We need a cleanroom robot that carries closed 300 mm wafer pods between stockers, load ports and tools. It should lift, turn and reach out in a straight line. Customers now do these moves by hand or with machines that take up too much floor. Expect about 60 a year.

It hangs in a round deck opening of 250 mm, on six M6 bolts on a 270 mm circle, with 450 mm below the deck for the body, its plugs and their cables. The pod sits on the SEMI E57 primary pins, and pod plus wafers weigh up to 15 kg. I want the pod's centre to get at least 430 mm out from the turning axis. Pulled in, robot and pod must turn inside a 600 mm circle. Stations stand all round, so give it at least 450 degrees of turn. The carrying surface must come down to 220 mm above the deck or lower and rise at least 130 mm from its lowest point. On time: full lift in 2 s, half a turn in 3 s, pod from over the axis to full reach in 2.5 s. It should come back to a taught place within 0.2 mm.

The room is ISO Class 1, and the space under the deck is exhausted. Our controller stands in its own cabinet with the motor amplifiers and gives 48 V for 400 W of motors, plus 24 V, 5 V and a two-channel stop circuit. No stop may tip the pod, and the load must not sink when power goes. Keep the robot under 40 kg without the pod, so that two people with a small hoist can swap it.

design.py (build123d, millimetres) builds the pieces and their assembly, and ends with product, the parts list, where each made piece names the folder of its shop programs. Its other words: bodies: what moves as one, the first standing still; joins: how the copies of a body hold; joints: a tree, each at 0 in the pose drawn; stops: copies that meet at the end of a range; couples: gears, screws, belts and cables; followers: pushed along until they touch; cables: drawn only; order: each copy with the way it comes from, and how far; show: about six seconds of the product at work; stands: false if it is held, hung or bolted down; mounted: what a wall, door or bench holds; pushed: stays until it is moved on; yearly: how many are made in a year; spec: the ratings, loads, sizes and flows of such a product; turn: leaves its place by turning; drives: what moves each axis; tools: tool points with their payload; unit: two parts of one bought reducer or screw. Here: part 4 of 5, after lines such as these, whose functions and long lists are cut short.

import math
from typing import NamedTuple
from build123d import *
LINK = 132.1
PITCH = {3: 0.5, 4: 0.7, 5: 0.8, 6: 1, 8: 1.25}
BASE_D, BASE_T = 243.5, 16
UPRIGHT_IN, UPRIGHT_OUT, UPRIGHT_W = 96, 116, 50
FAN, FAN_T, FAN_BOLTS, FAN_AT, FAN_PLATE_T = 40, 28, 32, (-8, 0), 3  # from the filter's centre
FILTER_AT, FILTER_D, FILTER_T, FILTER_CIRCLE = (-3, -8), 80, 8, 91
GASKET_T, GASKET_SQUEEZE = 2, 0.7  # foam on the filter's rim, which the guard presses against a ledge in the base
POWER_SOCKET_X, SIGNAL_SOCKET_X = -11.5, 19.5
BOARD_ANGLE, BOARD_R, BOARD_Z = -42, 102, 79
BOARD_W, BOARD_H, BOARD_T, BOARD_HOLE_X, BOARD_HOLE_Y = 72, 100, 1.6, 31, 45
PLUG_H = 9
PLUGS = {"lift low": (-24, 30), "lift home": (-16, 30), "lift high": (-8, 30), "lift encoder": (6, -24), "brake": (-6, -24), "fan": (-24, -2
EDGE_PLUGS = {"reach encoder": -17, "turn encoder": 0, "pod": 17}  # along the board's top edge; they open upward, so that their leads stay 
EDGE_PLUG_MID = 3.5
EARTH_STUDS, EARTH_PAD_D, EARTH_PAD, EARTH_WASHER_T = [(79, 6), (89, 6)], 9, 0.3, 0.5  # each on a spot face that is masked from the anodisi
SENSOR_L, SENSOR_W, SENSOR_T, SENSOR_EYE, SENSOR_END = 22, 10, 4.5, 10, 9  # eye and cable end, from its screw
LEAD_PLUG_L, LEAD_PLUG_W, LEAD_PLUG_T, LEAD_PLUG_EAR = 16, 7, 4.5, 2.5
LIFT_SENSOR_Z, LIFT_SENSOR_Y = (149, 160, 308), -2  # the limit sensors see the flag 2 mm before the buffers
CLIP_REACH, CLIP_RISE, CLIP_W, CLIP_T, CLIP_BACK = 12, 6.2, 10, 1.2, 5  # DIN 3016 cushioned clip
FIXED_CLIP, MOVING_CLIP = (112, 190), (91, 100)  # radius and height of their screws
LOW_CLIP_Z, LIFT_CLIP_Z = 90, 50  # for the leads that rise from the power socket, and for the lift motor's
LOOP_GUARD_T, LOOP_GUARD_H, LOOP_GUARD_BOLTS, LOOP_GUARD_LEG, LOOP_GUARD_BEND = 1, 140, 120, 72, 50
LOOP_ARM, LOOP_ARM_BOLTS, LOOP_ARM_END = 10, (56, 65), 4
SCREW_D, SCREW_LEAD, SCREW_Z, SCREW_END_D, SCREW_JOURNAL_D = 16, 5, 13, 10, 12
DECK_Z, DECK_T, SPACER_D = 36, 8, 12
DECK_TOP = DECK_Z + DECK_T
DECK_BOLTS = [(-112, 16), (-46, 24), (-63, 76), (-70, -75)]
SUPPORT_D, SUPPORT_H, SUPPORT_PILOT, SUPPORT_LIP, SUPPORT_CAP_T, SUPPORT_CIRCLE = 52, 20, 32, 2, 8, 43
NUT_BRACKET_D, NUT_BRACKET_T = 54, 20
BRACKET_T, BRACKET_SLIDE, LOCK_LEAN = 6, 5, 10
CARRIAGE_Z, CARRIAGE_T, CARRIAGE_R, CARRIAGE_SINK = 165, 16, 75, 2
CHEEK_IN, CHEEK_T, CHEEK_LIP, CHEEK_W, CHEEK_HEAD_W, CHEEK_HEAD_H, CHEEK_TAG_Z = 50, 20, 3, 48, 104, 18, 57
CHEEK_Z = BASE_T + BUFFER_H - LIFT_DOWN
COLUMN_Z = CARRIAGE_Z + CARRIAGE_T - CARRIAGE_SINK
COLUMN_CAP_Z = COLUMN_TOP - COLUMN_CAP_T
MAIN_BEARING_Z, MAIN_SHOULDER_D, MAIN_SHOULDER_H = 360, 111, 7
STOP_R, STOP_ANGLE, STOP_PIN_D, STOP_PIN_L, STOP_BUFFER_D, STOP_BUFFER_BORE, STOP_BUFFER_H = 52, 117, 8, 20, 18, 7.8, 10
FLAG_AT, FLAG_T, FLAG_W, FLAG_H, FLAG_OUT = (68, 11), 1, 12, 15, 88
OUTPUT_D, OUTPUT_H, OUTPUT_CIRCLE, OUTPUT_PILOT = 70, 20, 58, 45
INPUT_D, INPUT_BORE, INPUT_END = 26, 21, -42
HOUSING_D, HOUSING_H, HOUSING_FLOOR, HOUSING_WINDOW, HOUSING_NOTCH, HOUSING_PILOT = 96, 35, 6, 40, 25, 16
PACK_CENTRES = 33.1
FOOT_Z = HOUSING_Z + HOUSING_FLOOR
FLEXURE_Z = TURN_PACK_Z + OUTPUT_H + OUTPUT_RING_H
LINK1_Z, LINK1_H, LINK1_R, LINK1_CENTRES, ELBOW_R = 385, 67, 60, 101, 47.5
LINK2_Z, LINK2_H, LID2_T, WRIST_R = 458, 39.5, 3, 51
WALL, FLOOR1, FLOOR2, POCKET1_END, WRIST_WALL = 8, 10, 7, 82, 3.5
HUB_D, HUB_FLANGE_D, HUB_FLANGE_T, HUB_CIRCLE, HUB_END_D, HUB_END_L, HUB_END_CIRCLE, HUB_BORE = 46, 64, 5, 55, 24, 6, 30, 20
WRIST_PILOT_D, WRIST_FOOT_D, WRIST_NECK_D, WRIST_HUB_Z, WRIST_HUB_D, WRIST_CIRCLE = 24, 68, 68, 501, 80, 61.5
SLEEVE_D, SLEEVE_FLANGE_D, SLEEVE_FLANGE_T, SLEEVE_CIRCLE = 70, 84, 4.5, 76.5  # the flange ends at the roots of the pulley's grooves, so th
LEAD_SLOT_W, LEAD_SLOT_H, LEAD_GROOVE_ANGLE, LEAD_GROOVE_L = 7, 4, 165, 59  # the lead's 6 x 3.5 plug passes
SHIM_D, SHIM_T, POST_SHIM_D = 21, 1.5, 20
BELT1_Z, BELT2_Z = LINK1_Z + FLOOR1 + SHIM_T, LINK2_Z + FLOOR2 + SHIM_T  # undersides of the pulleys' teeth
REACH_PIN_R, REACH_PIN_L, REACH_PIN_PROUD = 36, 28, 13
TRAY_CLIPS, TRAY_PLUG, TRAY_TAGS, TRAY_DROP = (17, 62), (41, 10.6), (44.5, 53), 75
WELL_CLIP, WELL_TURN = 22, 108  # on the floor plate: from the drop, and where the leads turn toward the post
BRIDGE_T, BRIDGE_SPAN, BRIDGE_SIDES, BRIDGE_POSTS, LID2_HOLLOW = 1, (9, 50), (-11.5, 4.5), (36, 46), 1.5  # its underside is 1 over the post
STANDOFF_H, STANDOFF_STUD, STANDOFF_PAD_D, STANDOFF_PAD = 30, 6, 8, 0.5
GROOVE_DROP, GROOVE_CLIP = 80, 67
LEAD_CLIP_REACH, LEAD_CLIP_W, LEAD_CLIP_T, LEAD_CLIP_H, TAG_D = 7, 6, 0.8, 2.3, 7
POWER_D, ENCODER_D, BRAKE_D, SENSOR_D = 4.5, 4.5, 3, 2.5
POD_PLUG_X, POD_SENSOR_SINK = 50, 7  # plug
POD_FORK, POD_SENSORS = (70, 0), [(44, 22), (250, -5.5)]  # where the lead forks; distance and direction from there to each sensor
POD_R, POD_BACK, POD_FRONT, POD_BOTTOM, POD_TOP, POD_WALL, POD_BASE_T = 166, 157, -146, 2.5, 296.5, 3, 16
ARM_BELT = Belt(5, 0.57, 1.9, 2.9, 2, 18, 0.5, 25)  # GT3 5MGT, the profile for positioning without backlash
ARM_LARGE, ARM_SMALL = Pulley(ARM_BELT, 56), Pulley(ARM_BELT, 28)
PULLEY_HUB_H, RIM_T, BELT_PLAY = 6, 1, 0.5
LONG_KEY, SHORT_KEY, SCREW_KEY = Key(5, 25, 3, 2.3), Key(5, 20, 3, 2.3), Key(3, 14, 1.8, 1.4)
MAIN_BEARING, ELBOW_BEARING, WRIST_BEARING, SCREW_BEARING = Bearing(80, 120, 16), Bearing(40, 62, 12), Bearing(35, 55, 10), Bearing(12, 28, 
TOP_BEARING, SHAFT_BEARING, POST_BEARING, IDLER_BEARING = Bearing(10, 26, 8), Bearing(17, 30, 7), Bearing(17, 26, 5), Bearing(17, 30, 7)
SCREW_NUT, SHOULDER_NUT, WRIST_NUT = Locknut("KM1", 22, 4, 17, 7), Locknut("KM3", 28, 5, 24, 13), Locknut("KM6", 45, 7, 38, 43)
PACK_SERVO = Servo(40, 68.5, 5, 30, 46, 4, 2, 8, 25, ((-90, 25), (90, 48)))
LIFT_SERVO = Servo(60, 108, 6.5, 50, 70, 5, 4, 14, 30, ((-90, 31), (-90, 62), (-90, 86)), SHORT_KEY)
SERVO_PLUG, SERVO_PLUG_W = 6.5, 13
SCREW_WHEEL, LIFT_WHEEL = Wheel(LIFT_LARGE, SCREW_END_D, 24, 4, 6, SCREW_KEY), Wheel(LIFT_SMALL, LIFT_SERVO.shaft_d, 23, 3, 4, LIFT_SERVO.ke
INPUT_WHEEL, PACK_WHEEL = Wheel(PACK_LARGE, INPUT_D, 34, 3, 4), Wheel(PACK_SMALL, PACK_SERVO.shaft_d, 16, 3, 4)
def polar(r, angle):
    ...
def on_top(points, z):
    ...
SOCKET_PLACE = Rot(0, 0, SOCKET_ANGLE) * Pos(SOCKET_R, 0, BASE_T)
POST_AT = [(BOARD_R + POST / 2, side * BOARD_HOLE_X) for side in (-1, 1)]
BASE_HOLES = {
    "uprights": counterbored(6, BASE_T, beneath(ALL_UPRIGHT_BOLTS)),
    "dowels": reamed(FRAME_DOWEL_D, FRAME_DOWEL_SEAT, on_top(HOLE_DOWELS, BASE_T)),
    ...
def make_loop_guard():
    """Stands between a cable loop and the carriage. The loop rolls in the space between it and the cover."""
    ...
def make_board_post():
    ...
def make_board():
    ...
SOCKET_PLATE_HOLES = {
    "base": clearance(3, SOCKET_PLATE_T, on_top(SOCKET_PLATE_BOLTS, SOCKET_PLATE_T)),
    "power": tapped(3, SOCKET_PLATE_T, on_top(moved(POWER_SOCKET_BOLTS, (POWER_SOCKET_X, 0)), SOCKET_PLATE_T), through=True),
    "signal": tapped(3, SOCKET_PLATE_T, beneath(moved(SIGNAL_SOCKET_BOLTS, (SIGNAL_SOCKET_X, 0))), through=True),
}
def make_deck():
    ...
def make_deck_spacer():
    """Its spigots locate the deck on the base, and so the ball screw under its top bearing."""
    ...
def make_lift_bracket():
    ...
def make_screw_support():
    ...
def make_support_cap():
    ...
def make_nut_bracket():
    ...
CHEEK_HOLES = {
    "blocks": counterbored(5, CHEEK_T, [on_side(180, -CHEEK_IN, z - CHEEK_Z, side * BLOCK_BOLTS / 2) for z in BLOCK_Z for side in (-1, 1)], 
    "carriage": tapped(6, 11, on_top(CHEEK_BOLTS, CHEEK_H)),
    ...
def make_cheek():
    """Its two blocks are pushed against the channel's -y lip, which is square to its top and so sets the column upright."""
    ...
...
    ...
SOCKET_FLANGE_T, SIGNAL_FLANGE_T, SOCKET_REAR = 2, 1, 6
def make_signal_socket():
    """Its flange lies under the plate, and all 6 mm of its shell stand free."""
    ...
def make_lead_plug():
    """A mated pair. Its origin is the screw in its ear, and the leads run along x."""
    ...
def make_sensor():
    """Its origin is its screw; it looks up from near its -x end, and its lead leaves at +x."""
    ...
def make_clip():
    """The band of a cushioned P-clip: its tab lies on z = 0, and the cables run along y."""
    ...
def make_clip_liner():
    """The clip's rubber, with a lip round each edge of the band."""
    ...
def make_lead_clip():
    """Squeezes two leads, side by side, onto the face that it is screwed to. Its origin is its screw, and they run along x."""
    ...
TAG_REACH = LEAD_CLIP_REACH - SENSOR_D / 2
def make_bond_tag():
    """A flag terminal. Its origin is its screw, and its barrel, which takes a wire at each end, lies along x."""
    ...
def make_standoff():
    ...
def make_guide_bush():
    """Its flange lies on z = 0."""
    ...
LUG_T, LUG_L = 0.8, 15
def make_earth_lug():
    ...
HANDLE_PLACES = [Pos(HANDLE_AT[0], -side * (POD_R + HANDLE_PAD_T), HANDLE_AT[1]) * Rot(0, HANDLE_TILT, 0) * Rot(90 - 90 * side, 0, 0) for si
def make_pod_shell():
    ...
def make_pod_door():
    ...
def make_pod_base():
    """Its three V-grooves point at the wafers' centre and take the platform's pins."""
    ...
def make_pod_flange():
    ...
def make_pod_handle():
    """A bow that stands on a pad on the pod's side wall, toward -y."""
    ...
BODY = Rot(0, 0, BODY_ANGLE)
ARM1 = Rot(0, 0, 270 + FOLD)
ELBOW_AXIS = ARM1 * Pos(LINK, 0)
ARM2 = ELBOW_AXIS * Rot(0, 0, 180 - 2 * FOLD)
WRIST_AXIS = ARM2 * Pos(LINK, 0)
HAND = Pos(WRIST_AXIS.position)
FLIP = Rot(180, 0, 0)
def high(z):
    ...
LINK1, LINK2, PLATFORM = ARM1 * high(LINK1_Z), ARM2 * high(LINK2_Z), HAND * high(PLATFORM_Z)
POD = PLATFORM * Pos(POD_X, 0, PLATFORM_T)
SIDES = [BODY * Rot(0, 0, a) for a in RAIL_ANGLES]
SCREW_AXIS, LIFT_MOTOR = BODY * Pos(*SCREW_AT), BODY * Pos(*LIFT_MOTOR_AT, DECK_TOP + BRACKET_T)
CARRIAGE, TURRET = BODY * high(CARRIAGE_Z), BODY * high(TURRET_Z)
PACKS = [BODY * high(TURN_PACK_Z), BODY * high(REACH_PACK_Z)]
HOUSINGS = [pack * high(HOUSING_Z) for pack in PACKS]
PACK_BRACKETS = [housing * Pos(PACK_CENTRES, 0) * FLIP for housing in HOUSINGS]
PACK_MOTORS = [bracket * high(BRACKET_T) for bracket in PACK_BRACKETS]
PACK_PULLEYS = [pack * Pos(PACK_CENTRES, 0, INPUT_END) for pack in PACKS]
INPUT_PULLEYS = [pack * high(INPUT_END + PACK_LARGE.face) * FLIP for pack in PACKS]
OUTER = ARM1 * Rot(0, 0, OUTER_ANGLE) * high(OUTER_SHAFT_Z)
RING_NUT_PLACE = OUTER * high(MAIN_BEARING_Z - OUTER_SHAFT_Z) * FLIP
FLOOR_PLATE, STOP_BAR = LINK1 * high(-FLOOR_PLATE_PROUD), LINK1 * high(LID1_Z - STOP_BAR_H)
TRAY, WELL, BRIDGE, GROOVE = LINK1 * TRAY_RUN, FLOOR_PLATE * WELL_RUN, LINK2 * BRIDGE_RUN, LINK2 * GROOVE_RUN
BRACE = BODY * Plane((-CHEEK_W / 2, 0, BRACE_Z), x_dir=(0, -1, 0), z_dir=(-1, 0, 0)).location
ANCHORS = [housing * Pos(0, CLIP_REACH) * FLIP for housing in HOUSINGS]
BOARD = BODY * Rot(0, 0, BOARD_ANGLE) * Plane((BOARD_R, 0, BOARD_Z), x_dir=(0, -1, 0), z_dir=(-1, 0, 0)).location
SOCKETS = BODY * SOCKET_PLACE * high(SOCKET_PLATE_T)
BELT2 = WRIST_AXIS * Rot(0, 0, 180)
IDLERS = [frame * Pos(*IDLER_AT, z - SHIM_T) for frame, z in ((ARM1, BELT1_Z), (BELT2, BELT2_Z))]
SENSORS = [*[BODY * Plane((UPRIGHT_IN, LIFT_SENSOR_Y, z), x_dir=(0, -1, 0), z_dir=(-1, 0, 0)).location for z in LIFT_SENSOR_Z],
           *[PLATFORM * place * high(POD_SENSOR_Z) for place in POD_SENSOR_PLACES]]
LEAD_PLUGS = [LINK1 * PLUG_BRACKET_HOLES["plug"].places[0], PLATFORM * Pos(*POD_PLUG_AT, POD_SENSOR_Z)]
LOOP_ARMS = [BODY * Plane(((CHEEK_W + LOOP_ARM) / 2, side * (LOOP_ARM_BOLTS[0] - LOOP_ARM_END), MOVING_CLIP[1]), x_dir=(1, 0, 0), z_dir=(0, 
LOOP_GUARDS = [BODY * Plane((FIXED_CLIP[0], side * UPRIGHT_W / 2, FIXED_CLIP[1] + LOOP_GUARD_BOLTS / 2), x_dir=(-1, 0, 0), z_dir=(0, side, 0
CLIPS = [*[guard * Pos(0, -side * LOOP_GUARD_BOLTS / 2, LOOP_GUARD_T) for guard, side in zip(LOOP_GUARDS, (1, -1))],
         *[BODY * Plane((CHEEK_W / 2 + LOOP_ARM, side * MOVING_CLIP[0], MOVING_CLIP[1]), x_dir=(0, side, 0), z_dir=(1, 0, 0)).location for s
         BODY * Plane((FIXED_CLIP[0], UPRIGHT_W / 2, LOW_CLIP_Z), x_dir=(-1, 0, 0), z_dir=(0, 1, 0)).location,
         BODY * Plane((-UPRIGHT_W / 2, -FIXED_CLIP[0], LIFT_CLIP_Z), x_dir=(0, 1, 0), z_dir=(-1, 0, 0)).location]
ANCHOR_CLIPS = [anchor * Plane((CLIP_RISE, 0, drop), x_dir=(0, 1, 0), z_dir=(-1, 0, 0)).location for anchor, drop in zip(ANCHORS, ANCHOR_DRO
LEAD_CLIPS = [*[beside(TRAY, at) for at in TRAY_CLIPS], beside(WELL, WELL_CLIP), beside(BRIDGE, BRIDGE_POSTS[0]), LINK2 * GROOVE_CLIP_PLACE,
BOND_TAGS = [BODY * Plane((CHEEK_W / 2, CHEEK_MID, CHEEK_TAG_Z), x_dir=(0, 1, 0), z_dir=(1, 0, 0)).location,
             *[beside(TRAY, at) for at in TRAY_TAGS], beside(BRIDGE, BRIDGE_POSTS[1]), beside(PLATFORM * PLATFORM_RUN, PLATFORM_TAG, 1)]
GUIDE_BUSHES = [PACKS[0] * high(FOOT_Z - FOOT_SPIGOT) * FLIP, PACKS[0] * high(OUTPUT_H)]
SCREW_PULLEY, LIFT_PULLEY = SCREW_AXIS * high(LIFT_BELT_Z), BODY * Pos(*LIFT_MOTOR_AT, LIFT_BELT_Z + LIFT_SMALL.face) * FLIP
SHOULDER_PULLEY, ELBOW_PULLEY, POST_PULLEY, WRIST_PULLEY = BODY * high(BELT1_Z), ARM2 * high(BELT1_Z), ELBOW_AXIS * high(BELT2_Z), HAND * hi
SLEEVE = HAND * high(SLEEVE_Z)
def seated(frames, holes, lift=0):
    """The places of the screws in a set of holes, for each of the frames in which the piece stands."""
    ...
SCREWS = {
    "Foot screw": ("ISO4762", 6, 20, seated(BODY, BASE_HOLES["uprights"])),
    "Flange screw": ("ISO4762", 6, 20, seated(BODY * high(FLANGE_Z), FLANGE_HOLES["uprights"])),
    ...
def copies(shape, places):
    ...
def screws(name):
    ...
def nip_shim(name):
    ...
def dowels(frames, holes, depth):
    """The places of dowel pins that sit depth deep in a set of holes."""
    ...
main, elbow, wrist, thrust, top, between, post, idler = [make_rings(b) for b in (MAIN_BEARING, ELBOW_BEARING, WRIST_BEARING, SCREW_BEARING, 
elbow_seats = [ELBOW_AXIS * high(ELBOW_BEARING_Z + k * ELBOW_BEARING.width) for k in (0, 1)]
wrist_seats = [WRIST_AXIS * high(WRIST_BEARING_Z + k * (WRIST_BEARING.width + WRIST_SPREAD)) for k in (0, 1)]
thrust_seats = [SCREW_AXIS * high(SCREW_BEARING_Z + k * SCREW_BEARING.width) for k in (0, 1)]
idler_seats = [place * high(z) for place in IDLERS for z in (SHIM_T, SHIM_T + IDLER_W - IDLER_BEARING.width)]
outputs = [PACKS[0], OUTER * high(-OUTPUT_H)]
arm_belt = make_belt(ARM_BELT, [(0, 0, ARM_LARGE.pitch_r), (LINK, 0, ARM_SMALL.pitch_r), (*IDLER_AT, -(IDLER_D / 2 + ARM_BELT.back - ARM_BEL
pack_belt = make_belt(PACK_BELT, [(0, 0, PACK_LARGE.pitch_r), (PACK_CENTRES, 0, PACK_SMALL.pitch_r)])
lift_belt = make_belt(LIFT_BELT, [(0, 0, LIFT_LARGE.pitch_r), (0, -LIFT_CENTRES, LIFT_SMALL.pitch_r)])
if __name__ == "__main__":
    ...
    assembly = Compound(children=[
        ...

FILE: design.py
        BODY * SOCKET_PLACE * Pos(SIGNAL_SOCKET_X, 0) * make_signal_socket(),  # Signal socket-1
        *copies(make_jack_post(), seated(BODY * SOCKET_PLACE, SOCKET_PLATE_HOLES["signal"], SIGNAL_FLANGE_T)),  # Jack post
        *copies(make_ring(8, 4.3, EARTH_WASHER_T), seated(BODY, BASE_HOLES["earth"])),  # Earth washer
        *copies(make_earth_lug(), seated(BODY, BASE_HOLES["earth"], EARTH_WASHER_T)),  # Earth lug
        *copies(make_bond_tag(), BOND_TAGS),  # Bond tag
        *copies(make_board_post(), [BODY * Rot(0, 0, BOARD_ANGLE) * Pos(x, y, BASE_T) for x, y in POST_AT]),  # Board post
        BOARD * make_board(),  # Interface board-1
        *copies(make_sensor(), SENSORS),  # Sensor
        *copies(make_lead_plug(), LEAD_PLUGS),  # Lead plug
        *copies(make_loop_arm(), LOOP_ARMS),  # Loop arm
        *copies(make_loop_guard(), LOOP_GUARDS),  # Loop guard
        *copies(make_clip(), CLIPS + ANCHOR_CLIPS),  # Cable clip
        *copies(make_clip_liner(), [clip * Pos(CLIP_REACH, 0, CLIP_RISE) * Rot(90, 0, 0) for clip in CLIPS + ANCHOR_CLIPS]),  # Clip liner
        *copies(make_lead_clip(), LEAD_CLIPS),  # Lead clip
        *copies(make_deck_spacer(), [BODY * place for place in on_top(DECK_BOLTS, BASE_T)]),  # Deck spacer
        BODY * high(DECK_Z) * make_deck(),  # Lift deck-1
        SCREW_AXIS * high(DECK_TOP) * make_screw_support(),  # Screw support-1
        SCREW_AXIS * high(DECK_TOP + SUPPORT_H) * make_support_cap(),  # Support cap-1
        *copies(thrust[0], thrust_seats),  # Screw bearing inner
        *copies(thrust[1], thrust_seats),  # Screw bearing outer
        nip_shim("Screw shim"),  # Screw shim-1
        SCREW_AXIS * high(TOP_BEARING_Z) * top[0],  # Top bearing inner-1
        SCREW_AXIS * high(TOP_BEARING_Z) * top[1],  # Top bearing outer-1
        SCREW_AXIS * high(SCREW_Z) * make_ball_screw(),  # Ball screw-1
        SCREW_AXIS * high(CARRIAGE_Z - NUT_BRACKET_T) * make_ball_nut(),  # Ball nut-1
        SCREW_AXIS * high(SCREW_BEARING_Z) * FLIP * make_locknut(SCREW_NUT, SCREW_THREAD),  # Screw locknut-1
        SCREW_AXIS * high(SCREW_Z) * SCREW_END_KEY * make_key(SCREW_KEY),  # Screw key-1
        SCREW_PULLEY * make_wheel(SCREW_WHEEL),  # Screw pulley-1
        SCREW_AXIS * high(E_CLIP_Z) * make_e_clip(),  # Pulley clip-1
        SCREW_PULLEY * high(BELT_PLAY) * lift_belt,  # Lift belt-1
        LIFT_MOTOR * high(-BRACKET_T) * make_lift_bracket(),  # Lift motor bracket-1
        LIFT_MOTOR * make_servo(LIFT_SERVO),  # Lift motor-1
        LIFT_MOTOR * make_servo_shaft(LIFT_SERVO),  # Lift motor shaft-1
        LIFT_PULLEY * make_wheel(LIFT_WHEEL),  # Lift motor pulley-1
        SCREW_AXIS * high(CARRIAGE_Z - NUT_BRACKET_T) * make_nut_bracket(),  # Nut bracket-1
        *copies(make_cheek(), [side * high(CHEEK_Z) for side in SIDES]),  # Cheek
        *copies(make_dowel(5, 16), dowels([side * high(CHEEK_Z) for side in SIDES], CHEEK_HOLES["dowel"], 8)),  # Cheek dowel
        BRACE * make_brace(),  # Brace-1
        CARRIAGE * make_carriage(),  # Carriage-1
        CARRIAGE * Pos(*FLAG_AT) * make_flag(),  # Flag-1
        *copies(make_dowel(STOP_PIN_D, STOP_PIN_L), dowels(CARRIAGE, CARRIAGE_HOLES["stop pins"], STOP_PIN_L - STOP_BUFFER_H)),  # Stop pin
        *copies(make_ring(STOP_BUFFER_D, STOP_BUFFER_BORE, STOP_BUFFER_H), seated(CARRIAGE, CARRIAGE_HOLES["stop pins"])),  # Stop buffer

        BODY * high(COLUMN_Z) * make_stop_ring(),  # Stop ring-1
        BODY * high(COLUMN_Z) * make_column(),  # Column-1
        BODY * high(COLUMN_CAP_Z) * make_column_cap(),  # Column cap-1
        high(MAIN_BEARING_Z) * main[0],  # Main bearing inner-1
        high(MAIN_BEARING_Z) * main[1],  # Main bearing outer-1
        nip_shim("Main shim"),  # Main shim-1
        *copies(make_reducer_case(), PACKS),  # Reducer case
        *copies(make_reducer_output(), outputs),  # Reducer output
        *copies(make_reducer_input(), PACKS),  # Wave generator
        *copies(make_wheel(INPUT_WHEEL), INPUT_PULLEYS),  # Input pulley
        *copies(pack_belt, [pack * high(INPUT_END + BELT_PLAY) for pack in PACKS]),  # Pack belt
        *copies(make_drive_housing(), HOUSINGS),  # Drive housing
        *copies(make_dowel(4, 12), dowels(HOUSINGS, HOUSING_HOLES["dowels"], HOUSING_FLOOR)),  # Foot dowel
        *copies(make_pack_bracket(), PACK_BRACKETS),  # Pack motor bracket
        *copies(make_servo(PACK_SERVO), PACK_MOTORS),  # Pack motor
        *copies(make_servo_shaft(PACK_SERVO), PACK_MOTORS),  # Pack motor shaft
        *copies(make_wheel(PACK_WHEEL), PACK_PULLEYS),  # Pack motor pulley
        PACKS[0] * high(FOOT_Z) * make_cable_guide(),  # Cable guide-1
        *copies(make_guide_bush(), GUIDE_BUSHES),  # Guide bush
        *copies(make_cable_anchor(), ANCHORS),  # Cable anchor
        PACKS[0] * high(OUTPUT_H) * make_output_ring(),  # Output ring-1
        BODY * high(FLEXURE_Z) * make_flexure(),  # Flexure-1
        TURRET * make_turret_tube(),  # Turret tube-1
        PACKS[1] * make_turret_head(),  # Turret head-1
        RING_NUT_PLACE * make_ring_nut(),  # Ring nut-1
        BODY * high(INNER_Z) * make_inner_shaft(),  # Inner shaft-1
        OUTER * make_outer_shaft(),  # Outer shaft-1
        high(SHAFT_BEARING_Z) * between[0],  # Shaft bearing inner-1
        high(SHAFT_BEARING_Z) * between[1],  # Shaft bearing outer-1
        high(SHAFT_BEARING_Z + SHAFT_BEARING.width) * make_spacer(SHOULDER_SPACER),  # Shoulder spacer-1
        SHOULDER_PULLEY * make_arm_pulley(ARM_LARGE, SHAFT_BEARING.bore, LONG_KEY, *SHOULDER_PULLEY_HOLES.values()),  # Shoulder pulley-1
        *copies(make_dowel(STOP_PIN_D, REACH_PIN_L), dowels(SHOULDER_PULLEY, SHOULDER_PULLEY_HOLES["stop pin"], REACH_PIN_L - REACH_PIN_PROUD)),  # Reach pin
        high(BELT1_Z + ARM_LARGE.top) * make_locknut(SHOULDER_NUT, INNER_THREAD),  # Shoulder locknut-1
        BODY * high(INNER_Z) * INNER_KEY * make_key(LONG_KEY),  # Shoulder key-1
        *copies(make_key(SHORT_KEY), [LIFT_MOTOR * servo_key(LIFT_SERVO), ELBOW_AXIS * high(POST_Z) * POST_KEY]),  # Key
        *copies(make_dowel(4, 12), dowels(OUTER, OUTER_HOLES["dowel"], 6) + dowels(HAND * high(WRIST_HUB_Z), WRIST_HUB_HOLES["dowel"], 6)),  # Arm dowel
        LINK1 * make_link1(),  # Link 1-1
        LINK1 * high(LID1_Z) * make_lid1(),  # Link 1 lid-1
        STOP_BAR * make_stop_bar(),  # Stop bar-1
        FLOOR_PLATE * make_floor_plate(),  # Floor plate-1
        LINK1 * Pos(LINK, 0, LINK1_H) * make_elbow_cap(),  # Elbow cap-1
        LINK1 * make_plug_bracket(),  # Plug bracket-1
        *copies(make_idler_bush(), IDLERS),  # Idler bush
        *copies(make_idler_roller(), [place * high(SHIM_T) for place in IDLERS]),  # Idler roller
        *copies(make_spacer(IDLER_SPACER), [place * high(SHIM_T + IDLER_BEARING.width) for place in IDLERS]),  # Idler spacer
        *copies(make_ring(SHIM_D, IDLER_BEARING.bore + 0.1, SHIM_T), IDLERS),  # Idler shim
        *copies(idler[0], idler_seats),  # Idler bearing inner
        *copies(idler[1], idler_seats),  # Idler bearing outer
        *copies(arm_belt, [ARM1 * high(BELT1_Z + BELT_PLAY), BELT2 * high(BELT2_Z + BELT_PLAY)]),  # Arm belt
        *copies(elbow[0], elbow_seats),  # Elbow bearing inner
        *copies(elbow[1], elbow_seats),  # Elbow bearing outer
        nip_shim("Elbow shim"),  # Elbow shim-1
        LINK2 * make_elbow_hub(),  # Elbow hub-1
        *copies(make_dowel(3, 16), dowels(LINK2, HUB_HOLES["dowels"], 6)),  # Elbow dowel
        ARM2 * high(ELBOW_SPACER_Z) * make_elbow_spacer(),  # Elbow spacer-1
        ELBOW_PULLEY * make_arm_pulley(ARM_SMALL, HUB_BORE, None, *ELBOW_PULLEY_HOLES.values(), recess=(HUB_END_D, HUB_END_L)),  # Elbow pulley-1
        ELBOW_AXIS * high(POST_Z) * make_elbow_post(),  # Elbow post-1
        ELBOW_AXIS * high(POST_BEARING_Z) * post[0],  # Post bearing inner-1
        ELBOW_AXIS * high(POST_BEARING_Z) * post[1],  # Post bearing outer-1
        ELBOW_AXIS * high(FLOOR2_Z) * make_ring(POST_SHIM_D, POST_BEARING.bore + 0.1, SHIM_T - RIM_T),  # Post shim-1
        POST_PULLEY * make_arm_pulley(ARM_SMALL, POST_BEARING.bore, SHORT_KEY, POST_PULLEY_HOLES),  # Post pulley-1
        LINK2 * make_link2(),  # Link 2-1
        LINK2 * high(LINK2_H) * make_lid2(),  # Link 2 lid-1
        *copies(make_standoff(), [LINK2 * place for place in on_top(STANDOFFS, FLOOR2 - STANDOFF_PAD)]),  # Standoff
        BRIDGE * high(-BRIDGE_T) * make_lead_bridge(),  # Lead bridge-1
        WRIST_AXIS * high(FLOOR2_Z) * make_wrist_post(),  # Wrist post-1
        *copies(wrist[0], wrist_seats),  # Wrist bearing inner
        *copies(wrist[1], wrist_seats),  # Wrist bearing outer
        nip_shim("Wrist shim"),  # Wrist shim-1
        wrist_seats[0] * high(WRIST_BEARING.width) * make_spacer(INNER_SPACER),  # Wrist inner spacer-1
        wrist_seats[0] * high(WRIST_BEARING.width) * make_spacer(OUTER_SPACER),  # Wrist outer spacer-1
        WRIST_AXIS * high(WRIST_NUT_Z) * make_locknut(WRIST_NUT, WRIST_THREAD),  # Wrist locknut-1
        SLEEVE * make_wrist_sleeve(),  # Wrist sleeve-1
        WRIST_PULLEY * make_arm_pulley(ARM_LARGE, SLEEVE_D, None, *WRIST_PULLEY_HOLES.values(), upper_rim=False),  # Wrist pulley-1
        *copies(make_dowel(3, 10), dowels(SLEEVE, SLEEVE_HOLES["dowel"], 10)),  # Wrist dowel
        HAND * high(WRIST_HUB_Z) * make_wrist_hub(),  # Wrist hub-1
        PLATFORM * make_platform(),  # Platform-1
        PLATFORM * high(LEAD_COVER_Z) * make_lead_cover(),  # Lead cover-1
        *copies(make_pin(), seated(PLATFORM, PLATFORM_HOLES["pins"])),  # Locating pin
        POD * make_pod_shell(),  # Pod shell-1
        POD * make_pod_door(),  # Pod door-1
        POD * make_pod_base(),  # Pod base-1
        POD * high(POD_TOP) * make_pod_flange(),  # Pod top flange-1
        *copies(make_pod_handle(), [POD * place for place in HANDLE_PLACES]),  # Pod handle
        *screws("Foot screw"),  # Foot screw
        *screws("Flange screw"),  # Flange screw
        *screws("Levelling screw"),  # Levelling screw
        *screws("Cover screw"),  # Cover screw
        *screws("Rail screw"),  # Rail screw
        *screws("Block screw"),  # Block screw
        *screws("Fan screw"),  # Fan screw
        *screws("Fan plate screw"),  # Fan plate screw
        *screws("Guard screw"),  # Guard screw
        *screws("Socket plate screw"),  # Socket plate screw
        *screws("Socket screw"),  # Socket screw
        *screws("Earth screw"),  # Earth screw
        *screws("Board post screw"),  # Board post screw
        *screws("Board screw"),  # Board screw
        *screws("Deck screw"),  # Deck screw
        *screws("Support screw"),  # Support screw
        *screws("Lift bracket screw"),  # Lift bracket screw
        *screws("Lift motor screw"),  # Lift motor screw
        *screws("Lock screw"),  # Lock screw
        *screws("Screw pulley screw"),  # Screw pulley screw
        *screws("Motor pulley screw"),  # Motor pulley screw
        *screws("Input pulley screw"),  # Input pulley screw
        *screws("Ball nut screw"),  # Ball nut screw
        *screws("Nut bracket screw"),  # Nut bracket screw
        *screws("Cheek screw"),  # Cheek screw
        *screws("Brace screw"),  # Brace screw
        *screws("Column screw"),  # Column screw
        *screws("Column cap screw"),  # Column cap screw
        *screws("Flag screw"),  # Flag screw
        *screws("Loop arm screw"),  # Loop arm screw
        *screws("Clip screw"),  # Clip screw
        *screws("Loop guard screw"),  # Loop guard screw
        *screws("Anchor screw"),  # Anchor screw
        *screws("Anchor clip screw"),  # Anchor clip screw
        *screws("Lead clip screw"),  # Lead clip screw
        *screws("Bond screw"),  # Bond screw
        *screws("Sensor screw"),  # Sensor screw
        *screws("Lead plug screw"),  # Lead plug screw
        *screws("Drive screw"),  # Drive screw
        *screws("Shaft foot screw"),  # Shaft foot screw
        *screws("Pack bracket screw"),  # Pack bracket screw
        *screws("Pack motor screw"),  # Pack motor screw
        *screws("Turret screw"),  # Turret screw
        *screws("Flexure screw"),  # Flexure screw
        *screws("Head screw"),  # Head screw
        *screws("Ring nut screw"),  # Ring nut screw
        *screws("Outer shaft screw"),  # Outer shaft screw
        *screws("Shoulder screw"),  # Shoulder screw
        *screws("Shoulder pulley screw"),  # Shoulder pulley screw
        *screws("Lid 1 screw"),  # Lid 1 screw
        *screws("Elbow cap screw"),  # Elbow cap screw
        *screws("Floor plate screw"),  # Floor plate screw
        *screws("Elbow post screw"),  # Elbow post screw
        *screws("Plug bracket screw"),  # Plug bracket screw
        *screws("Idler screw"),  # Idler screw
        *screws("Elbow pulley screw"),  # Elbow pulley screw
        *screws("Post pulley screw"),  # Post pulley screw
        *screws("Hub screw"),  # Hub screw
        *screws("Wrist pulley screw"),  # Wrist pulley screw
        *screws("Lid 2 screw"),  # Lid 2 screw
        *screws("Wrist hub screw"),  # Wrist hub screw
        *screws("Platform screw"),  # Platform screw
        *screws("Lead cover screw"),  # Lead cover screw
    ])


# ================================================================ product
def named(piece, *numbers):
    return [f"{piece}-{n}" for n in numbers]


def every(screw, share=None, of=2):
    """The names of all screws of a kind, or of the share-th part of them."""
    names = named(screw, *range(1, len(SCREWS[screw][3]) + 1))
    return names if share is None else names[(share - 1) * len(names) // of:share * len(names) // of]


def point(frame, x=0, y=0, z=0):
    return [round(v, 3) for v in (frame * Pos(x, y, z)).position]


def way(frame, x, y, z):
    return [round(v, 5) for v in (frame * Pos(x, y, z)).position - frame.position]


UP, DOWN = [0, 0, 1], [0, 0, -1]


def put(names, side=None, travel=0):
    step = {"put": [names] if isinstance(names, str) else names}
    return {**step, "from": side, "travel": travel} if side else step


def drive_in(screw, share=None, of=2, travel=None):
    """Steps that drive screws in, one step for each direction."""
    _, _, length, places = SCREWS[screw]
    steps = {}
    for name, place in zip(every(screw), places):
        if name in every(screw, share, of):
            steps.setdefault(tuple(way(place, 0, 0, 1)), []).append(name)
    return [put(names, list(side), travel or length + 2) for side, names in steps.items()]


def group(name, side, travel, *steps):
    return [{"group": name, "steps": list(steps)}, put("@" + name, side, travel)]


def rings(bearing, number=1):
    return [f"{bearing} inner-{number}", f"{bearing} outer-{number}"]


def belt_on(name):
    # an endless belt is laid slack round its pulleys and then tensioned
    return {"put": [name], "in_place": "threaded"}


def fit_sensor(n):
    return [put(f"Sensor-{n}", way(SENSORS[n - 1], 0, 0, 1), 12), *drive_in("Sensor screw", n, len(SENSORS))]


def clip_on(n, place):
    return put([f"Cable clip-{n}", f"Clip liner-{n}"], way(place, 0, 0, 1), 10)


def fit_clip(n):
    """Its screw is tightened when the leads are in."""
    return [clip_on(n, CLIPS[n - 1]), *drive_in("Clip screw", n, len(CLIPS))]


def fit_loop_guard(n):
    return [put(f"Loop guard-{n}", way(LOOP_GUARDS[n - 1], 0, 0, 1), 10), *drive_in("Loop guard screw", n), *fit_clip(n)]


def fit_anchor(n):
    """The turret's clip is shut on the leads through the turret tube's window, with 3 mm of slack between the two."""
    return [put(f"Cable anchor-{n}", DOWN, 45), *drive_in("Anchor screw", n), clip_on(len(CLIPS) + n, ANCHOR_CLIPS[n - 1]), *drive_in("Anchor clip screw", n)]


def fit_lead_clip(n, travel=10):
    return [put(f"Lead clip-{n}", UP, travel), *drive_in("Lead clip screw", n, len(LEAD_CLIPS), travel)]


def fit_tag(n):
    return [put(f"Bond tag-{n}", way(BOND_TAGS[n - 1], 0, 0, 1), 10), *drive_in("Bond screw", n, len(BOND_TAGS))]


def fit_plug(n):
    return [put(f"Lead plug-{n}", way(LEAD_PLUGS[n - 1], 0, 0, 1), 12), *drive_in("Lead plug screw", n)]


def fit_pack(n, tube):
    """The turn (1) or reach (2) drive, from below. The belt lies loose round the shaft while the housing goes on; through the window it is lifted
    onto the input pulley, which has no lower flange. The motor's pulley, which has no upper one, then enters its loop."""
    return [
        *group(f"reducer {n}", DOWN, 40, put([f"Reducer case-{n}", f"Reducer output-{n}", f"Wave generator-{n}"]), put(f"Input pulley-{n}", DOWN, 25), *drive_in("Input pulley screw", n)),
        *group(f"housing {n}", DOWN, 160, put(f"Drive housing-{n}"), put(tube, UP, 45), put(named("Foot dowel", 2 * n - 1, 2 * n), DOWN, 15), *drive_in("Shaft foot screw", n), belt_on(f"Pack belt-{n}")),
        *drive_in("Drive screw", n, travel=65),
        *group(f"motor {n}", DOWN, 35, put([f"Pack motor-{n}", f"Pack motor shaft-{n}"]), put(f"Pack motor bracket-{n}", UP, 30), *drive_in("Pack motor screw", n),
               put(f"Pack motor pulley-{n}", UP, 25), *drive_in("Motor pulley screw", n + 2, 4)),
        *drive_in("Pack bracket screw", n), *drive_in("Lock screw", n + 1, 3),
    ]


def fit_idler(n, *path):
    """It goes in after its belt, which until then has 22 mm of slack to pass the pulleys' flanges."""
    steps = [put(f"Idler roller-{n}"), put(rings("Idler bearing", 2 * n - 1), DOWN, 10), put(f"Idler spacer-{n}", UP, 25), put(rings("Idler bearing", 2 * n), UP, 10),
             put(f"Idler bush-{n}", UP, 35), put(f"Idler shim-{n}", DOWN, 5)]
    return [{"group": f"idler {n}", "steps": steps}, {"put": [f"@idler {n}"], "path": [*path, [0, 0, 60]]}, *drive_in("Idler screw", n)]


def frame_dowels(n):
    return named("Frame dowel", *range(4 * n - 3, 4 * n + 1))


def fit_guide(n):
    inward = way(SIDES[n - 1], -1, 0, 0)
    return group(f"guide {n}", UP, 30, put(f"Rail upright-{n}"), put(frame_dowels(n)[:2], DOWN, 15), put(frame_dowels(n)[2:], UP, 15),
                 put([f"Rail-{n}", *named("Rail block", 2 * n - 1, 2 * n)], inward, 20), *drive_in("Rail screw", n), put(f"Cheek-{n}", inward, 20), *drive_in("Block screw", n),
                 put(f"Cheek dowel-{n}", UP, 15), put(f"Loop arm-{n}", way(BODY, 1, 0, 0), 15), *drive_in("Loop arm screw", n), *fit_clip(n + 2), *(fit_tag(1) if n == 1 else fit_clip(6)))


# Before each bearing cap goes on, the depth from its housing's face to the outer ring and the length of its nose are measured. The shim is peeled to
# their difference and RING_NIP more: from 0.30 for rings of full width to 0.54 for a pair that is 0.12 narrow each.
ORDER = [
    put("Base plate-1"), put(named("Buffer", 1, 2), UP, 15),
    *group("fan", UP, 20, put("Fan plate-1"), put("Fan-1", UP, 10), *drive_in("Fan screw")), *drive_in("Fan plate screw"),
    put(["Filter-1", "Filter gasket-1"], DOWN, 15), put("Filter guard-1", DOWN, 10), *drive_in("Guard screw"),
    *group("sockets", UP, 30, put("Socket plate-1"), put("Power socket-1", UP, 25), *drive_in("Socket screw"), put("Signal socket-1", DOWN, 15), put(named("Jack post", 1, 2), DOWN, 10)),
    *drive_in("Socket plate screw"), put(named("Earth washer", 1, 2), UP, 10), put(named("Earth lug", 1, 2), UP, 10), *drive_in("Earth screw"),
    *group("board", UP, 20, put("Interface board-1"), put(named("Board post", 1, 2), way(BOARD, 0, 0, -1), 15), *drive_in("Board screw")), *drive_in("Board post screw"),
    put(named("Deck spacer", 1, 2, 3, 4), UP, 10),
    *group("lift drive", UP, 40,
           put(["Ball screw-1", "Ball nut-1"]), put("Nut bracket-1", UP, 220), *drive_in("Ball nut screw"), put("Support cap-1", DOWN, 65), put("Screw shim-1", DOWN, 60),
           put(rings("Screw bearing", 2), DOWN, 55), put(rings("Screw bearing", 1), DOWN, 45), put("Screw support-1", DOWN, 60), put("Screw locknut-1", DOWN, 40),
           put("Lift deck-1", DOWN, 40), *drive_in("Support screw"),
           put("Screw key-1", way(BODY, 1, 0, 0), 10), put("Screw pulley-1", DOWN, 25), put("Pulley clip-1", way(BODY, -1, 0, 0), 15), *drive_in("Screw pulley screw"),
           *group("lift motor", UP, 40, put(["Lift motor-1", "Lift motor shaft-1"]), put("Lift motor bracket-1", DOWN, 35), *drive_in("Lift motor screw"),
                  put("Key-1", way(BODY, 1, 0, 0), 10), put("Lift motor pulley-1", DOWN, 25), *drive_in("Motor pulley screw", 1)),
           belt_on("Lift belt-1"), *drive_in("Lift bracket screw"), *drive_in("Lock screw", 1, 3)),
    *drive_in("Deck screw"),
    *group("sensor upright", UP, 30, put("Sensor upright-1"), *fit_sensor(1), *fit_sensor(2), *fit_sensor(3), *fit_loop_guard(1), *fit_loop_guard(2), *fit_clip(5)),
    *fit_guide(1), *fit_guide(2), *drive_in("Foot screw"),
    {"put": ["Brace-1"], "path": [way(BODY, -3, 0, 0), way(BODY, 0, 200, 0)]}, *drive_in("Brace screw", 2),  # to one cheek only, while the column goes in
    *group("column", UP, 320,
           put("Carriage-1"), put(named("Stop pin", 1, 2), UP, 15), put(named("Stop buffer", 1, 2), UP, 15), put("Flag-1", DOWN, 20), *drive_in("Flag screw"), *fit_pack(1, "Cable guide-1"),
           put("Guide bush-1", DOWN, 15), put("Guide bush-2", UP, 15), *fit_anchor(1),
           put("Stop ring-1", UP, 20), put("Output ring-1", UP, 15),
           *group("turret tube", UP, 15, put("Turret tube-1"), put("Flexure-1", DOWN, 15), *drive_in("Flexure screw")), *drive_in("Turret screw"),
           *group("turret head", UP, 140, put("Turret head-1"), *fit_pack(2, "Inner shaft-1"), *fit_anchor(2)), *drive_in("Head screw"),
           put("Column-1", UP, 260), *drive_in("Column screw"),
           *group("outer shaft", UP, 90, put("Outer shaft-1"), put(rings("Main bearing"), DOWN, 30), put("Ring nut-1", DOWN, 15), *drive_in("Ring nut screw"), put("Arm dowel-1", UP, 15)),
           *drive_in("Outer shaft screw"), put(rings("Shaft bearing"), UP, 50), put("Main shim-1", UP, 70), put("Column cap-1", UP, 70), *drive_in("Column cap screw")),
    *drive_in("Cheek screw"),
    {"put": every("Brace screw", 1), "path": [way(BODY, -27, 0, 0), way(BODY, 0, 100, 0)]},  # only now, when the cheeks have found their distance
    *group("flange", UP, 110, put("Flange-1"), put(rings("Top bearing"), DOWN, 15), put(named("Buffer", 3, 4), DOWN, 15), *drive_in("Levelling screw")), *drive_in("Flange screw"),
    *drive_in("Nut bracket screw"),  # last, when both of the screw's bearings have placed the nut
    *group("arm", UP, 50,
           put("Link 1-1"), put(rings("Elbow bearing", 1), UP, 35), put(rings("Elbow bearing", 2), UP, 25), put("Elbow shim-1", UP, 10), put("Elbow cap-1", UP, 10), *drive_in("Elbow cap screw"),
           *group("elbow hub", UP, 50, put("Elbow hub-1"), put(named("Elbow dowel", 1, 2), DOWN, 20)),
           put("Elbow spacer-1", DOWN, 50), put("Elbow pulley-1", DOWN, 45), *drive_in("Elbow pulley screw", travel=55),
           belt_on("Arm belt-1"),  # only hung on the elbow pulley, before the post shuts it in
           *group("elbow post", DOWN, 110, put("Floor plate-1"), put("Elbow post-1", UP, 10), *drive_in("Elbow post screw"), *fit_lead_clip(3)), *drive_in("Floor plate screw"),
           put("Link 2-1", UP, 35), *drive_in("Hub screw", 1),
           put(rings("Post bearing"), UP, 40), put("Post shim-1", UP, 35), put("Key-2", way(ARM1, 1, 0, 0), 10), put("Post pulley-1", UP, 35), *drive_in("Post pulley screw", travel=18),
           put("Wrist post-1", UP, 45), *drive_in("Hub screw", 2), *fit_lead_clip(5, 40), put(named("Standoff", 1, 2), UP, 40),
           *group("wrist pulley", UP, 45, put("Wrist sleeve-1"), put("Wrist pulley-1", DOWN, 30), put("Wrist dowel-1", UP, 15), *drive_in("Wrist pulley screw"),
                  put(rings("Wrist bearing", 1), UP, 35), put(["Wrist inner spacer-1", "Wrist outer spacer-1"], UP, 25), put(rings("Wrist bearing", 2), UP, 20)),
           put("Wrist locknut-1", UP, 15),
           belt_on("Arm belt-2"),  # from above, down the wrist pulley's open grooves; the bearings stay as they are
           *fit_idler(2), put("Lead bridge-1", UP, 10), *fit_lead_clip(4), *fit_tag(4), put("Link 2 lid-1", UP, 20), *drive_in("Lid 2 screw"),
           put("Wrist shim-1", UP, 10), put("Wrist hub-1", UP, 20), *drive_in("Wrist hub screw"), put("Arm dowel-2", UP, 15)),
    *drive_in("Shoulder screw", travel=80), put("Shoulder spacer-1", UP, 60), put("Shoulder key-1", way(BODY, 1, 0, 0), 10),
    # The pulley goes onto its shaft and into the slack belt, at the tooth that puts the wrist on the line of reach. Only then is the belt tensioned.
    *group("shoulder pulley", UP, 60, put("Shoulder pulley-1"), put("Reach pin-1", UP, 20)), put("Shoulder locknut-1", UP, 35), *drive_in("Shoulder pulley screw", travel=40),
    *fit_idler(1, way(ARM1, -7, 10.2, 0)),
    put("Plug bracket-1", UP, 55), *drive_in("Plug bracket screw"), *fit_plug(1), *fit_tag(2), *fit_tag(3), *fit_lead_clip(1), *fit_lead_clip(2),
    *group("stop bar", UP, 30, put("Stop bar-1"), put(named("Buffer", 5, 6), way(ARM1, 1, 0, 0), 10)),
    {"put": ["Link 1 lid-1"], "path": [[0, 0, 4], way(ARM1, -150, 0, 0)]}, *drive_in("Lid 1 screw"),
    *group("platform", UP, 20, put("Platform-1"), put(named("Locating pin", 1, 2, 3), UP, 20), *fit_sensor(4), *fit_sensor(5), *fit_plug(2)), *drive_in("Platform screw"),
    *fit_tag(5), *fit_lead_clip(6),
    put("Lead cover-1", UP, 10), *drive_in("Lead cover screw"),
    put("Cover-1", DOWN, 340), *drive_in("Cover screw"),
    put(["Pod shell-1", "Pod door-1", "Pod base-1", "Pod top flange-1", *named("Pod handle", 1, 2)], UP, 30),
]


# ---------------------------------------------------------------- cables
def stop(body, frame, x, y, z, bend=None):
    return body, Vector(point(frame, x, y, z)), bend


def run(body, frame, *points):
    return [stop(body, frame, *p) for p in points]


def cable(d, colour, *stops):
    """A cable along straight runs from stop to stop, with a bend at each: of 3.2 diameters' radius, if the stop names none."""
    ways = [(b - a).normalized() for (_, a, _), (_, b, _) in zip(stops, stops[1:])]
    through = [(*stops[0][:2], ways[0])]
    for (body, corner, bend), arriving, leaving in zip(stops[1:], ways, ways[1:]):
        cut = (bend or 3.2 * d) * math.tan(math.radians(arriving.get_angle(leaving)) / 2)
        through += [(body, corner - arriving * cut, arriving), (body, corner + leaving * cut, leaving)]
    through.append((*stops[-1][:2], ways[-1]))
    kept = [p for p, q in zip(through, through[1:]) if (q[1] - p[1]).dot(p[2]) > 1] + through[-1:]
    return {"d": d, "finish": colour + " rubber", "through": [[body, [round(v, 2) for v in at], [round(v, 4) for v in heading]] for body, at, heading in kept]}


LOOP_CENTRE_Z = 200  # it rises half as far as the lift
THICK, THIN = POWER_D / 2, 3.1  # in a clip two thick leads lie so far either side of its middle, and thin ones so far the other way


def from_plug(name, out, *then):
    """Out of a plug on the board toward the body's axis, then on through points in the board's frame."""
    x, y = PLUGS[name]
    return run("frame", BOARD, (x, y, BOARD_T + PLUG_H), (x, y, out), *then)

def loop_ends(side, inward, outward):
    """Where a cable passes the fixed and the moving clip: so far toward the inside of the arch, and out of its plane toward the cover."""
    fixed, moving = Vector(FIXED_CLIP[0] - CLIP_REACH, UPRIGHT_W / 2 + LOOP_GUARD_T + CLIP_RISE), Vector(CHEEK_W / 2 + LOOP_ARM + CLIP_RISE, MOVING_CLIP[0] + CLIP_REACH)
    along = (moving - fixed).normalized()
    ends = [end + along * sign * inward + Vector(along.Y, -along.X) * outward for end, sign in ((fixed, 1), (moving, -1))]
    return [(end.X, side * end.Y) for end in ends]


def rolling_loop(side, inward, outward, start, low):
    """From the height start up through the clip on the sensor upright, over a half circle that rolls with the lift, and down through the clip on a loop arm
    to the height low. The loop stands in one upright plane, behind its guard."""
    fixed, moving = loop_ends(side, inward, outward)
    r = math.dist(fixed, moving) / 2
    return [stop("frame", BODY, *fixed, start), *[stop("frame", BODY, *end, LOOP_CENTRE_Z + r, r) for end in (fixed, moving)], stop("carriage", BODY, *moving, low)]


def power_loop(inward, outward, start, low):
    """From the height start up through the low clip, into the loop."""
    x, y = loop_ends(1, inward, outward)[0]
    return [*run("frame", BODY, (x, y - LOOP_GUARD_T, start), (x, y - LOOP_GUARD_T, LOW_CLIP_Z + 40)), *rolling_loop(1, inward, outward, FIXED_CLIP[1] - 20, low)]


def signal_loop(plug, turn, inward, outward, start, low):
    """From a plug on the board's top edge up to the height turn, and on into the loop."""
    x, z = EDGE_PLUGS[plug], BOARD_T + EDGE_PLUG_MID
    return [*run("frame", BOARD, (x, BOARD_H / 2, z), (x, turn - BOARD_Z, z - 2 * outward)), *rolling_loop(-1, inward, outward, start, low)]


def up_the_turn(x, y, foot, top):
    """Up through the carriage's anchor clip, the cable guide and the turret's anchor clip."""
    return [stop("carriage", BODY, x, y, foot), stop("carriage", BODY, x, y, point(ANCHOR_CLIPS[0])[2] + CLIP_W), stop("turret", BODY, x, y, point(ANCHOR_CLIPS[1])[2] - CLIP_W), stop("turret", BODY, x, y, top)]


def servo_plug(body, motor, servo, k, out):
    """A point out from a motor's plug, and then the plug's end."""
    angle, z = servo.plugs[k]
    return run(body, motor, *[(*polar(servo.side / 2 + SERVO_PLUG + more, angle), z) for more in (out, 0)])


def to_reach_motor(k, side, top, bow, x):
    """From the loop's foot in under the turn drive, up its axis, and over in a bow to the side of a plug of the reach motor."""
    y, level = side * (PACK_SERVO.side + SERVO_PLUG) / 2, REACH_PLUG_Z[k]
    return [*run("carriage", BODY, (31, side * 42, TWIST_FOOT), (side * 3, side * 30, TWIST_FOOT)), *up_the_turn(0, side * THICK, TWIST_FOOT, top),
            *run("turret", BODY, bow, (x, y, level), (PACK_CENTRES - SERVO_PLUG_W / 2, y, level))]


def to_lift_motor(k, dx, dy, foot, turn):
    """Up through the clip on a rail upright, and round to a plug of the lift motor."""
    x, y = -UPRIGHT_W / 2 - CLIP_RISE + dx, CLIP_REACH - FIXED_CLIP[0] + dy
    return [*run("frame", BODY, (x, y, foot), (x, y, point(LIFT_MOTOR, z=LIFT_SERVO.plugs[k][1])[2])), *servo_plug("frame", LIFT_MOTOR, LIFT_SERVO, k, turn)]


def sensor_end(body, n, out=0):
    return stop(body, SENSORS[n - 1], SENSOR_END + out, 0, SENSOR_T / 2)


def from_power_socket(dx, dy, rise):
    return run("frame", SOCKETS, (POWER_SOCKET_X + dx, dy, SOCKET_REAR), (POWER_SOCKET_X + dx, dy, SOCKET_REAR + rise))


def lug_end(n, out=0, up=0):
    x, y = EARTH_STUDS[n - 1]
    return stop("frame", BODY, x, y + LUG_L + out, BASE_T + 2.5 + up)


def lift_sensor_lead(n, plug, out):
    y = LIFT_SENSOR_Y - SENSOR_END - out
    return cable(SENSOR_D, "grey", *from_plug(plug, 20 + 3 * n, (PLUGS[plug][0], 46, 20 + 3 * n)), stop("frame", BODY, UPRIGHT_IN - SENSOR_T / 2 - 4 * (n - 1), y, 129 + 4 * n), sensor_end("frame", n, out), sensor_end("frame", n))


def fan_lead(colour, pin):
    x, y = PLUGS["fan"]
    z = BASE_T + FAN_PLATE_T + 10 + pin
    return cable(1.5, colour, *run("frame", BOARD, (x, y + pin, BOARD_T + PLUG_H), (x, y + pin, 24 + pin)), *run("frame", BODY, (60 - pin, -30, z), (48, -24, z), (FILTER_AT[0] + FAN_AT[0] + FAN / 2, -18, z)))


def plug_end(body, n, side, out=0, across=0):
    return stop(body, LEAD_PLUGS[n - 1], side * (LEAD_PLUG_L / 2 + out), LEAD_PLUG_W + across, LEAD_PLUG_T / 2)


def tag_end(body, n, side, out=0):
    return stop(body, BOND_TAGS[n - 1], side * (LEAD_CLIP_W / 2 + out), TAG_REACH, SENSOR_D / 2)


def pod_sensor_lead(n, across):
    return cable(SENSOR_D, "grey", plug_end("platform", 2, 1, 0, across), stop("platform", PLATFORM, POD_FORK[0] + 2, across, POD_SENSOR_Z + SENSOR_T / 2), sensor_end("platform", n))


def pair(body, frame, side, *points):
    """Points (along a run, over its face) of the left (1) or right (-1) one of the arm's two leads."""
    return run(body, frame, *[(at, side * SENSOR_D / 2, z + SENSOR_D / 2) for at, z in points])


def up_the_shoulder(side):
    """From under the turn drive up its axis and through the inner shaft, onto the plug bracket's shelf."""
    return [*up_the_turn(side * THIN, 0, THIN_FOOT, INNER_Z - 20), stop("turret", BODY, side * SENSOR_D / 2, 0, INNER_Z - 8), *pair("link 1", TRAY, side, (0, -12), (0, 0))]


def through_link1(side):
    """Off the shelf, down inside the belt's loop, along the floor plate and up the elbow post onto the bridge."""
    floor = FLOOR_PLATE * high(FLOOR_PLATE_T)
    return [*pair("link 1", TRAY, side, (TRAY_DROP, 0)), *pair("link 1", WELL, side, (0, 11), (14.5, 0)), *pair("link 1", floor, side, (WELL_TURN, 0), (LINK, 0), (LINK, 25)),
            *pair("link 2", BRIDGE, side, (0, -15), (0, 0))]


def through_link2(side):
    """Off the bridge, down inside the belt's loop, along the groove and up the wrist post into the platform."""
    sunk = 0.2 - LEAD_SLOT_H
    return [*pair("link 2", BRIDGE, side, (math.hypot(DROP2.X, DROP2.Y), 0)), *pair("link 2", GROOVE, side, (-GROOVE_DROP, 0), (-LEAD_GROOVE_L - 2, 0), (8 - LEAD_GROOVE_L, sunk), (0, sunk), (0, 12)),
            *pair("platform", PLATFORM * PLATFORM_RUN, -side, (-2, -15), (-2, 0))]


TURN_PLUG_Z, REACH_PLUG_Z = [[point(motor, z=z)[2] for _, z in PACK_SERVO.plugs] for motor in PACK_MOTORS]
TWIST_FOOT, THIN_FOOT = 56, CHEEK_TAG_Z + TAG_REACH  # where the thick and the thin leads run in under the turn drive
# The controller's cabinet is left out. It gives three 48 V amplifiers, 24 V, 5 V and the two-channel stop circuit. A stop first brakes the axes
# along their path at 0.15 g (category 1), under the 0.23 g that would tip the pod; then both channels cut the amplifiers' power and the brake's.
#   48 V, 8 A peak: power socket -> lift motor.
#   48 V, 3.2 A peak each: power socket -> rolling loop -> turn motor; -> rolling loop -> cable guide -> reach motor. Each motor's lead has an earth core.
#   Earth: power socket -> first lug on the base plate. A 1 mm2 bond wire runs from the second lug past every bearing and guide: -> rolling loop -> tag on a cheek
#     -> cable guide -> tags in link 1 -> tag in link 2 -> tag in the platform, whose pressed pins take the pod's static charge. The faces under lugs, tags and
#     standoffs, the plug bracket's countersinks, and all threads and reamed holes are masked from the anodising. Under 1 ohm from pin to socket is checked on each robot.
#   24 V, 0.35 A: signal socket -> trunk -> board (fuse F1) -> fan (0.27 A) and five sensors (15 mA each).
#   Brake, 24 V, 0.25 A: a pair of its own, with a monitored contact of the stop circuit in each pole -> signal socket -> trunk -> board (clamp) -> brake.
#     Its plug is of another series than the fan's, so neither fits the other's header.
#   5 V, 0.3 A: signal socket -> trunk -> board -> three absolute multi-turn encoders; their serial pairs go back the same way. No axis has to be homed.
#     Their screens go through a fifth pin and the trunk to the signal socket's shell. The three plugs and the pod sensors' are of four series: none fits another's header.
#   Sensors: lift low, home and high on the sensor upright; two pod seat sensors in the platform, whose lead parts at plugs in link 1 and the platform.
# Each length that twists or rolls is clamped at both ends. Where they twist, the leads are loose fine-stranded cores in a sleeve; each is drawn as one cable
CABLES = [
    cable(POWER_D, "orange", *from_power_socket(-5, 0, 15), *run("frame", BODY, (14, 43, 39), (-35.5, 43, 25)), *to_lift_motor(0, -THICK, 0, 25, 24)),
    cable(POWER_D, "orange", *from_power_socket(2, 4, 36), *power_loop(THICK, 0, 70, TURN_PLUG_Z[0] - 5),
          stop("carriage", BODY, PACK_CENTRES + 3, 50, TURN_PLUG_Z[0]), stop("carriage", PACK_MOTORS[0], 3, -PACK_SERVO.side / 2 - SERVO_PLUG, PACK_SERVO.plugs[0][1])),
    cable(POWER_D, "orange", *from_power_socket(5, -2, 27), *power_loop(-THICK, 0, 62, TWIST_FOOT), *to_reach_motor(0, 1, 310, (-4, 42, REACH_PLUG_Z[0]), 22)),
    cable(3, "green", *from_power_socket(-1, -6, 14), stop("frame", BODY, EARTH_STUDS[0][0] - 6, 36, 37), lug_end(1, 9, 5.5), lug_end(1)),
    cable(SENSOR_D, "green", lug_end(2), lug_end(2, 10), stop("frame", BODY, 91, 27, 58), *power_loop(0, -THIN, 76, THIN_FOOT), tag_end("carriage", 1, 1, 12), tag_end("carriage", 1, 1)),
    cable(SENSOR_D, "green", tag_end("carriage", 1, -1), tag_end("carriage", 1, -1, 17), stop("carriage", BODY, -6, 30, THIN_FOOT), *up_the_shoulder(-1), tag_end("link 1", 2, -1)),
    cable(SENSOR_D, "green", tag_end("link 1", 3, 1), *through_link1(-1), tag_end("link 2", 4, -1)),
    cable(SENSOR_D, "green", tag_end("link 2", 4, 1), *through_link2(-1), tag_end("platform", 5, 1)),
    cable(6, "grey", *run("frame", SOCKETS, (SIGNAL_SOCKET_X, -10, SOCKET_REAR), (SIGNAL_SOCKET_X, -10, SOCKET_REAR + 22)), stop("frame", BODY, 65, 10, 44), *from_plug("trunk", 27.5)[::-1]),
    fan_lead("red", 1), fan_lead("black", -1),
    cable(ENCODER_D, "black", *from_plug("lift encoder", 26), *run("frame", BODY, (36, -39, 25), (-29.5, -39, 25)), *to_lift_motor(2, THICK, 0, 25, 24)),
    cable(BRAKE_D, "red", *from_plug("brake", 30), *run("frame", BODY, (38, -33, 29), (-32, -33, 29)), *to_lift_motor(1, 0, THIN, 29, 20)),
    lift_sensor_lead(1, "lift low", 8.2), lift_sensor_lead(2, "lift home", 10), lift_sensor_lead(3, "lift high", 11),
    cable(ENCODER_D, "black", *signal_loop("turn encoder", 150, THICK, 0, 169, TURN_PLUG_Z[1]), stop("carriage", PACK_MOTORS[0], 3, PACK_SERVO.side / 2 + SERVO_PLUG, PACK_SERVO.plugs[1][1])),
    cable(ENCODER_D, "black", *signal_loop("reach encoder", 145, -THICK, 0, 163, TWIST_FOOT), *to_reach_motor(1, -1, 278.5, (-6, -39, 277), 4)),
    cable(SENSOR_D, "grey", *signal_loop("pod", 158, 0, -THIN, 173, THIN_FOOT), *run("carriage", BODY, (28, -44, THIN_FOOT), (6, -30, THIN_FOOT)),
          *up_the_shoulder(1), *pair("link 1", TRAY, 1, (TRAY_CLIPS[0] + 6, 0)), plug_end("link 1", 1, 1, 3), plug_end("link 1", 1, 1)),
    cable(SENSOR_D, "grey", plug_end("link 1", 1, -1), plug_end("link 1", 1, -1, 2.5), *pair("link 1", TRAY, 1, (TRAY_CLIPS[1] - 5, 0)), *through_link1(1), *through_link2(1),
          *pair("platform", PLATFORM * PLATFORM_RUN, -1, (POD_PLUG_X - LEAD_PLUG_L / 2, 0))),
    pod_sensor_lead(4, 1.4), pod_sensor_lead(5, -1.4),
]


# ---------------------------------------------------------------- pieces
DARK, BARE, STEEL = "#3a3c3c anodised aluminium", "anodised aluminium", "stainless steel"
ALLOY, HARD_ALLOY, STAINLESS, SHEET = "aluminium 6061-T6", "aluminium 7075-T6", "stainless steel 303", "stainless steel 304"


def made(material, finish, *names):
    return {name: {"folder": name.lower().replace(" ", "_"), "material": material, "finish": finish} for name in names}


def bought(what, finish, material, grams, **more):
    return {"bought": what, "finish": finish, "material": material, "grams": grams, **more}


def thread(male, d, pitch, low, high):
    return {"male": male, "d": d, "pitch": pitch, "from": [0, 0, low], "to": [0, 0, high]}


def threads_of(holes):
    return [{"male": False, "d": holes.size, "pitch": PITCH[holes.size], "from": point(place), "to": point(place, z=-holes.depth)} for place in holes.places]


def bearing(name, what, grams=None):
    if not grams:
        return {f"{name} {ring}": {"bought": what} for ring in ("inner", "outer")}
    return {f"{name} {ring}": bought(what, "steel", "bearing steel 100Cr6", share * grams) for ring, share in (("inner", 0.4), ("outer", 0.6))}


def locknut(size, on):
    return bought(f"bearing locknut {size.name}, M{on.d}x{on.pitch}", "steel", "steel C45", size.grams, threads=[thread(False, on.d, on.pitch, 0, size.height)])


def stock_pulley(pulley, what, grams, *taps, steel=False):
    profile = f"{'GT3 ' if pulley.belt is ARM_BELT else 'HTD '}{pulley.belt.pitch}M"
    return bought(f"timing pulley {profile}, {pulley.teeth} teeth, for a {pulley.belt.width} mm belt, {what}", "steel" if steel else "aluminium", "steel C45" if steel else HARD_ALLOY, grams,
                  threads=[one for holes in taps for one in threads_of(holes)])


GUIDE = "linear guide, size 20: rail 290 mm with two short blocks"
BALL_SCREW = "ball screw 16 x 5, 334 mm, ends machined, with flanged nut"
REDUCER = "strain wave reducer, size 20, 50:1, hollow shaft, with crossed-roller output bearing"
ENCODER = "batteryless absolute multi-turn encoder"
LIFT_MOTOR_NAME = f"servo motor 48 V 200 W 0.64 Nm 3000 rpm, 60 mm flange, keyed shaft, with {ENCODER} and 24 V spring-applied brake"
PACK_MOTOR_NAME = f"servo motor 48 V 100 W 0.32 Nm 3000 rpm, 40 mm flange, with {ENCODER}"
P_CLIP = "cushioned P-clip DIN 3016, 8 mm, with an EPDM liner"
FILTER_NAME = f"pleated H13 filter disc 80 x 8, PTFE medium, 100 Pa at 1.7 L/s, with a {GASKET_T} mm gasket of closed-cell EPDM foam on its rim"
FOUP = "300 mm wafer pod (FOUP), SEMI E47.1"

PIECES = {
    **made(ALLOY, DARK, "Base plate", "Flange", "Column", "Column cap", "Link 1", "Link 1 lid", "Floor plate", "Elbow cap", "Link 2", "Link 2 lid", "Platform"),
    **made("aluminium 5052-H32", DARK, "Cover"),
    **made(ALLOY, BARE, "Rail upright", "Sensor upright", "Board post", "Deck spacer", "Lift deck", "Screw support", "Lift motor bracket", "Nut bracket", "Cheek", "Brace", "Carriage",
           "Loop arm", "Drive housing", "Pack motor bracket", "Cable guide", "Turret tube", "Stop bar", "Idler roller"),
    **made(HARD_ALLOY, BARE, "Support cap", "Stop ring", "Output ring", "Turret head", "Wrist sleeve"),
    **made(STAINLESS, STEEL, "Ring nut", "Inner shaft", "Outer shaft", "Shoulder spacer", "Elbow hub", "Elbow spacer", "Elbow post", "Idler bush", "Idler spacer",
           "Wrist post", "Wrist inner spacer", "Wrist outer spacer", "Wrist hub", "Locating pin"),
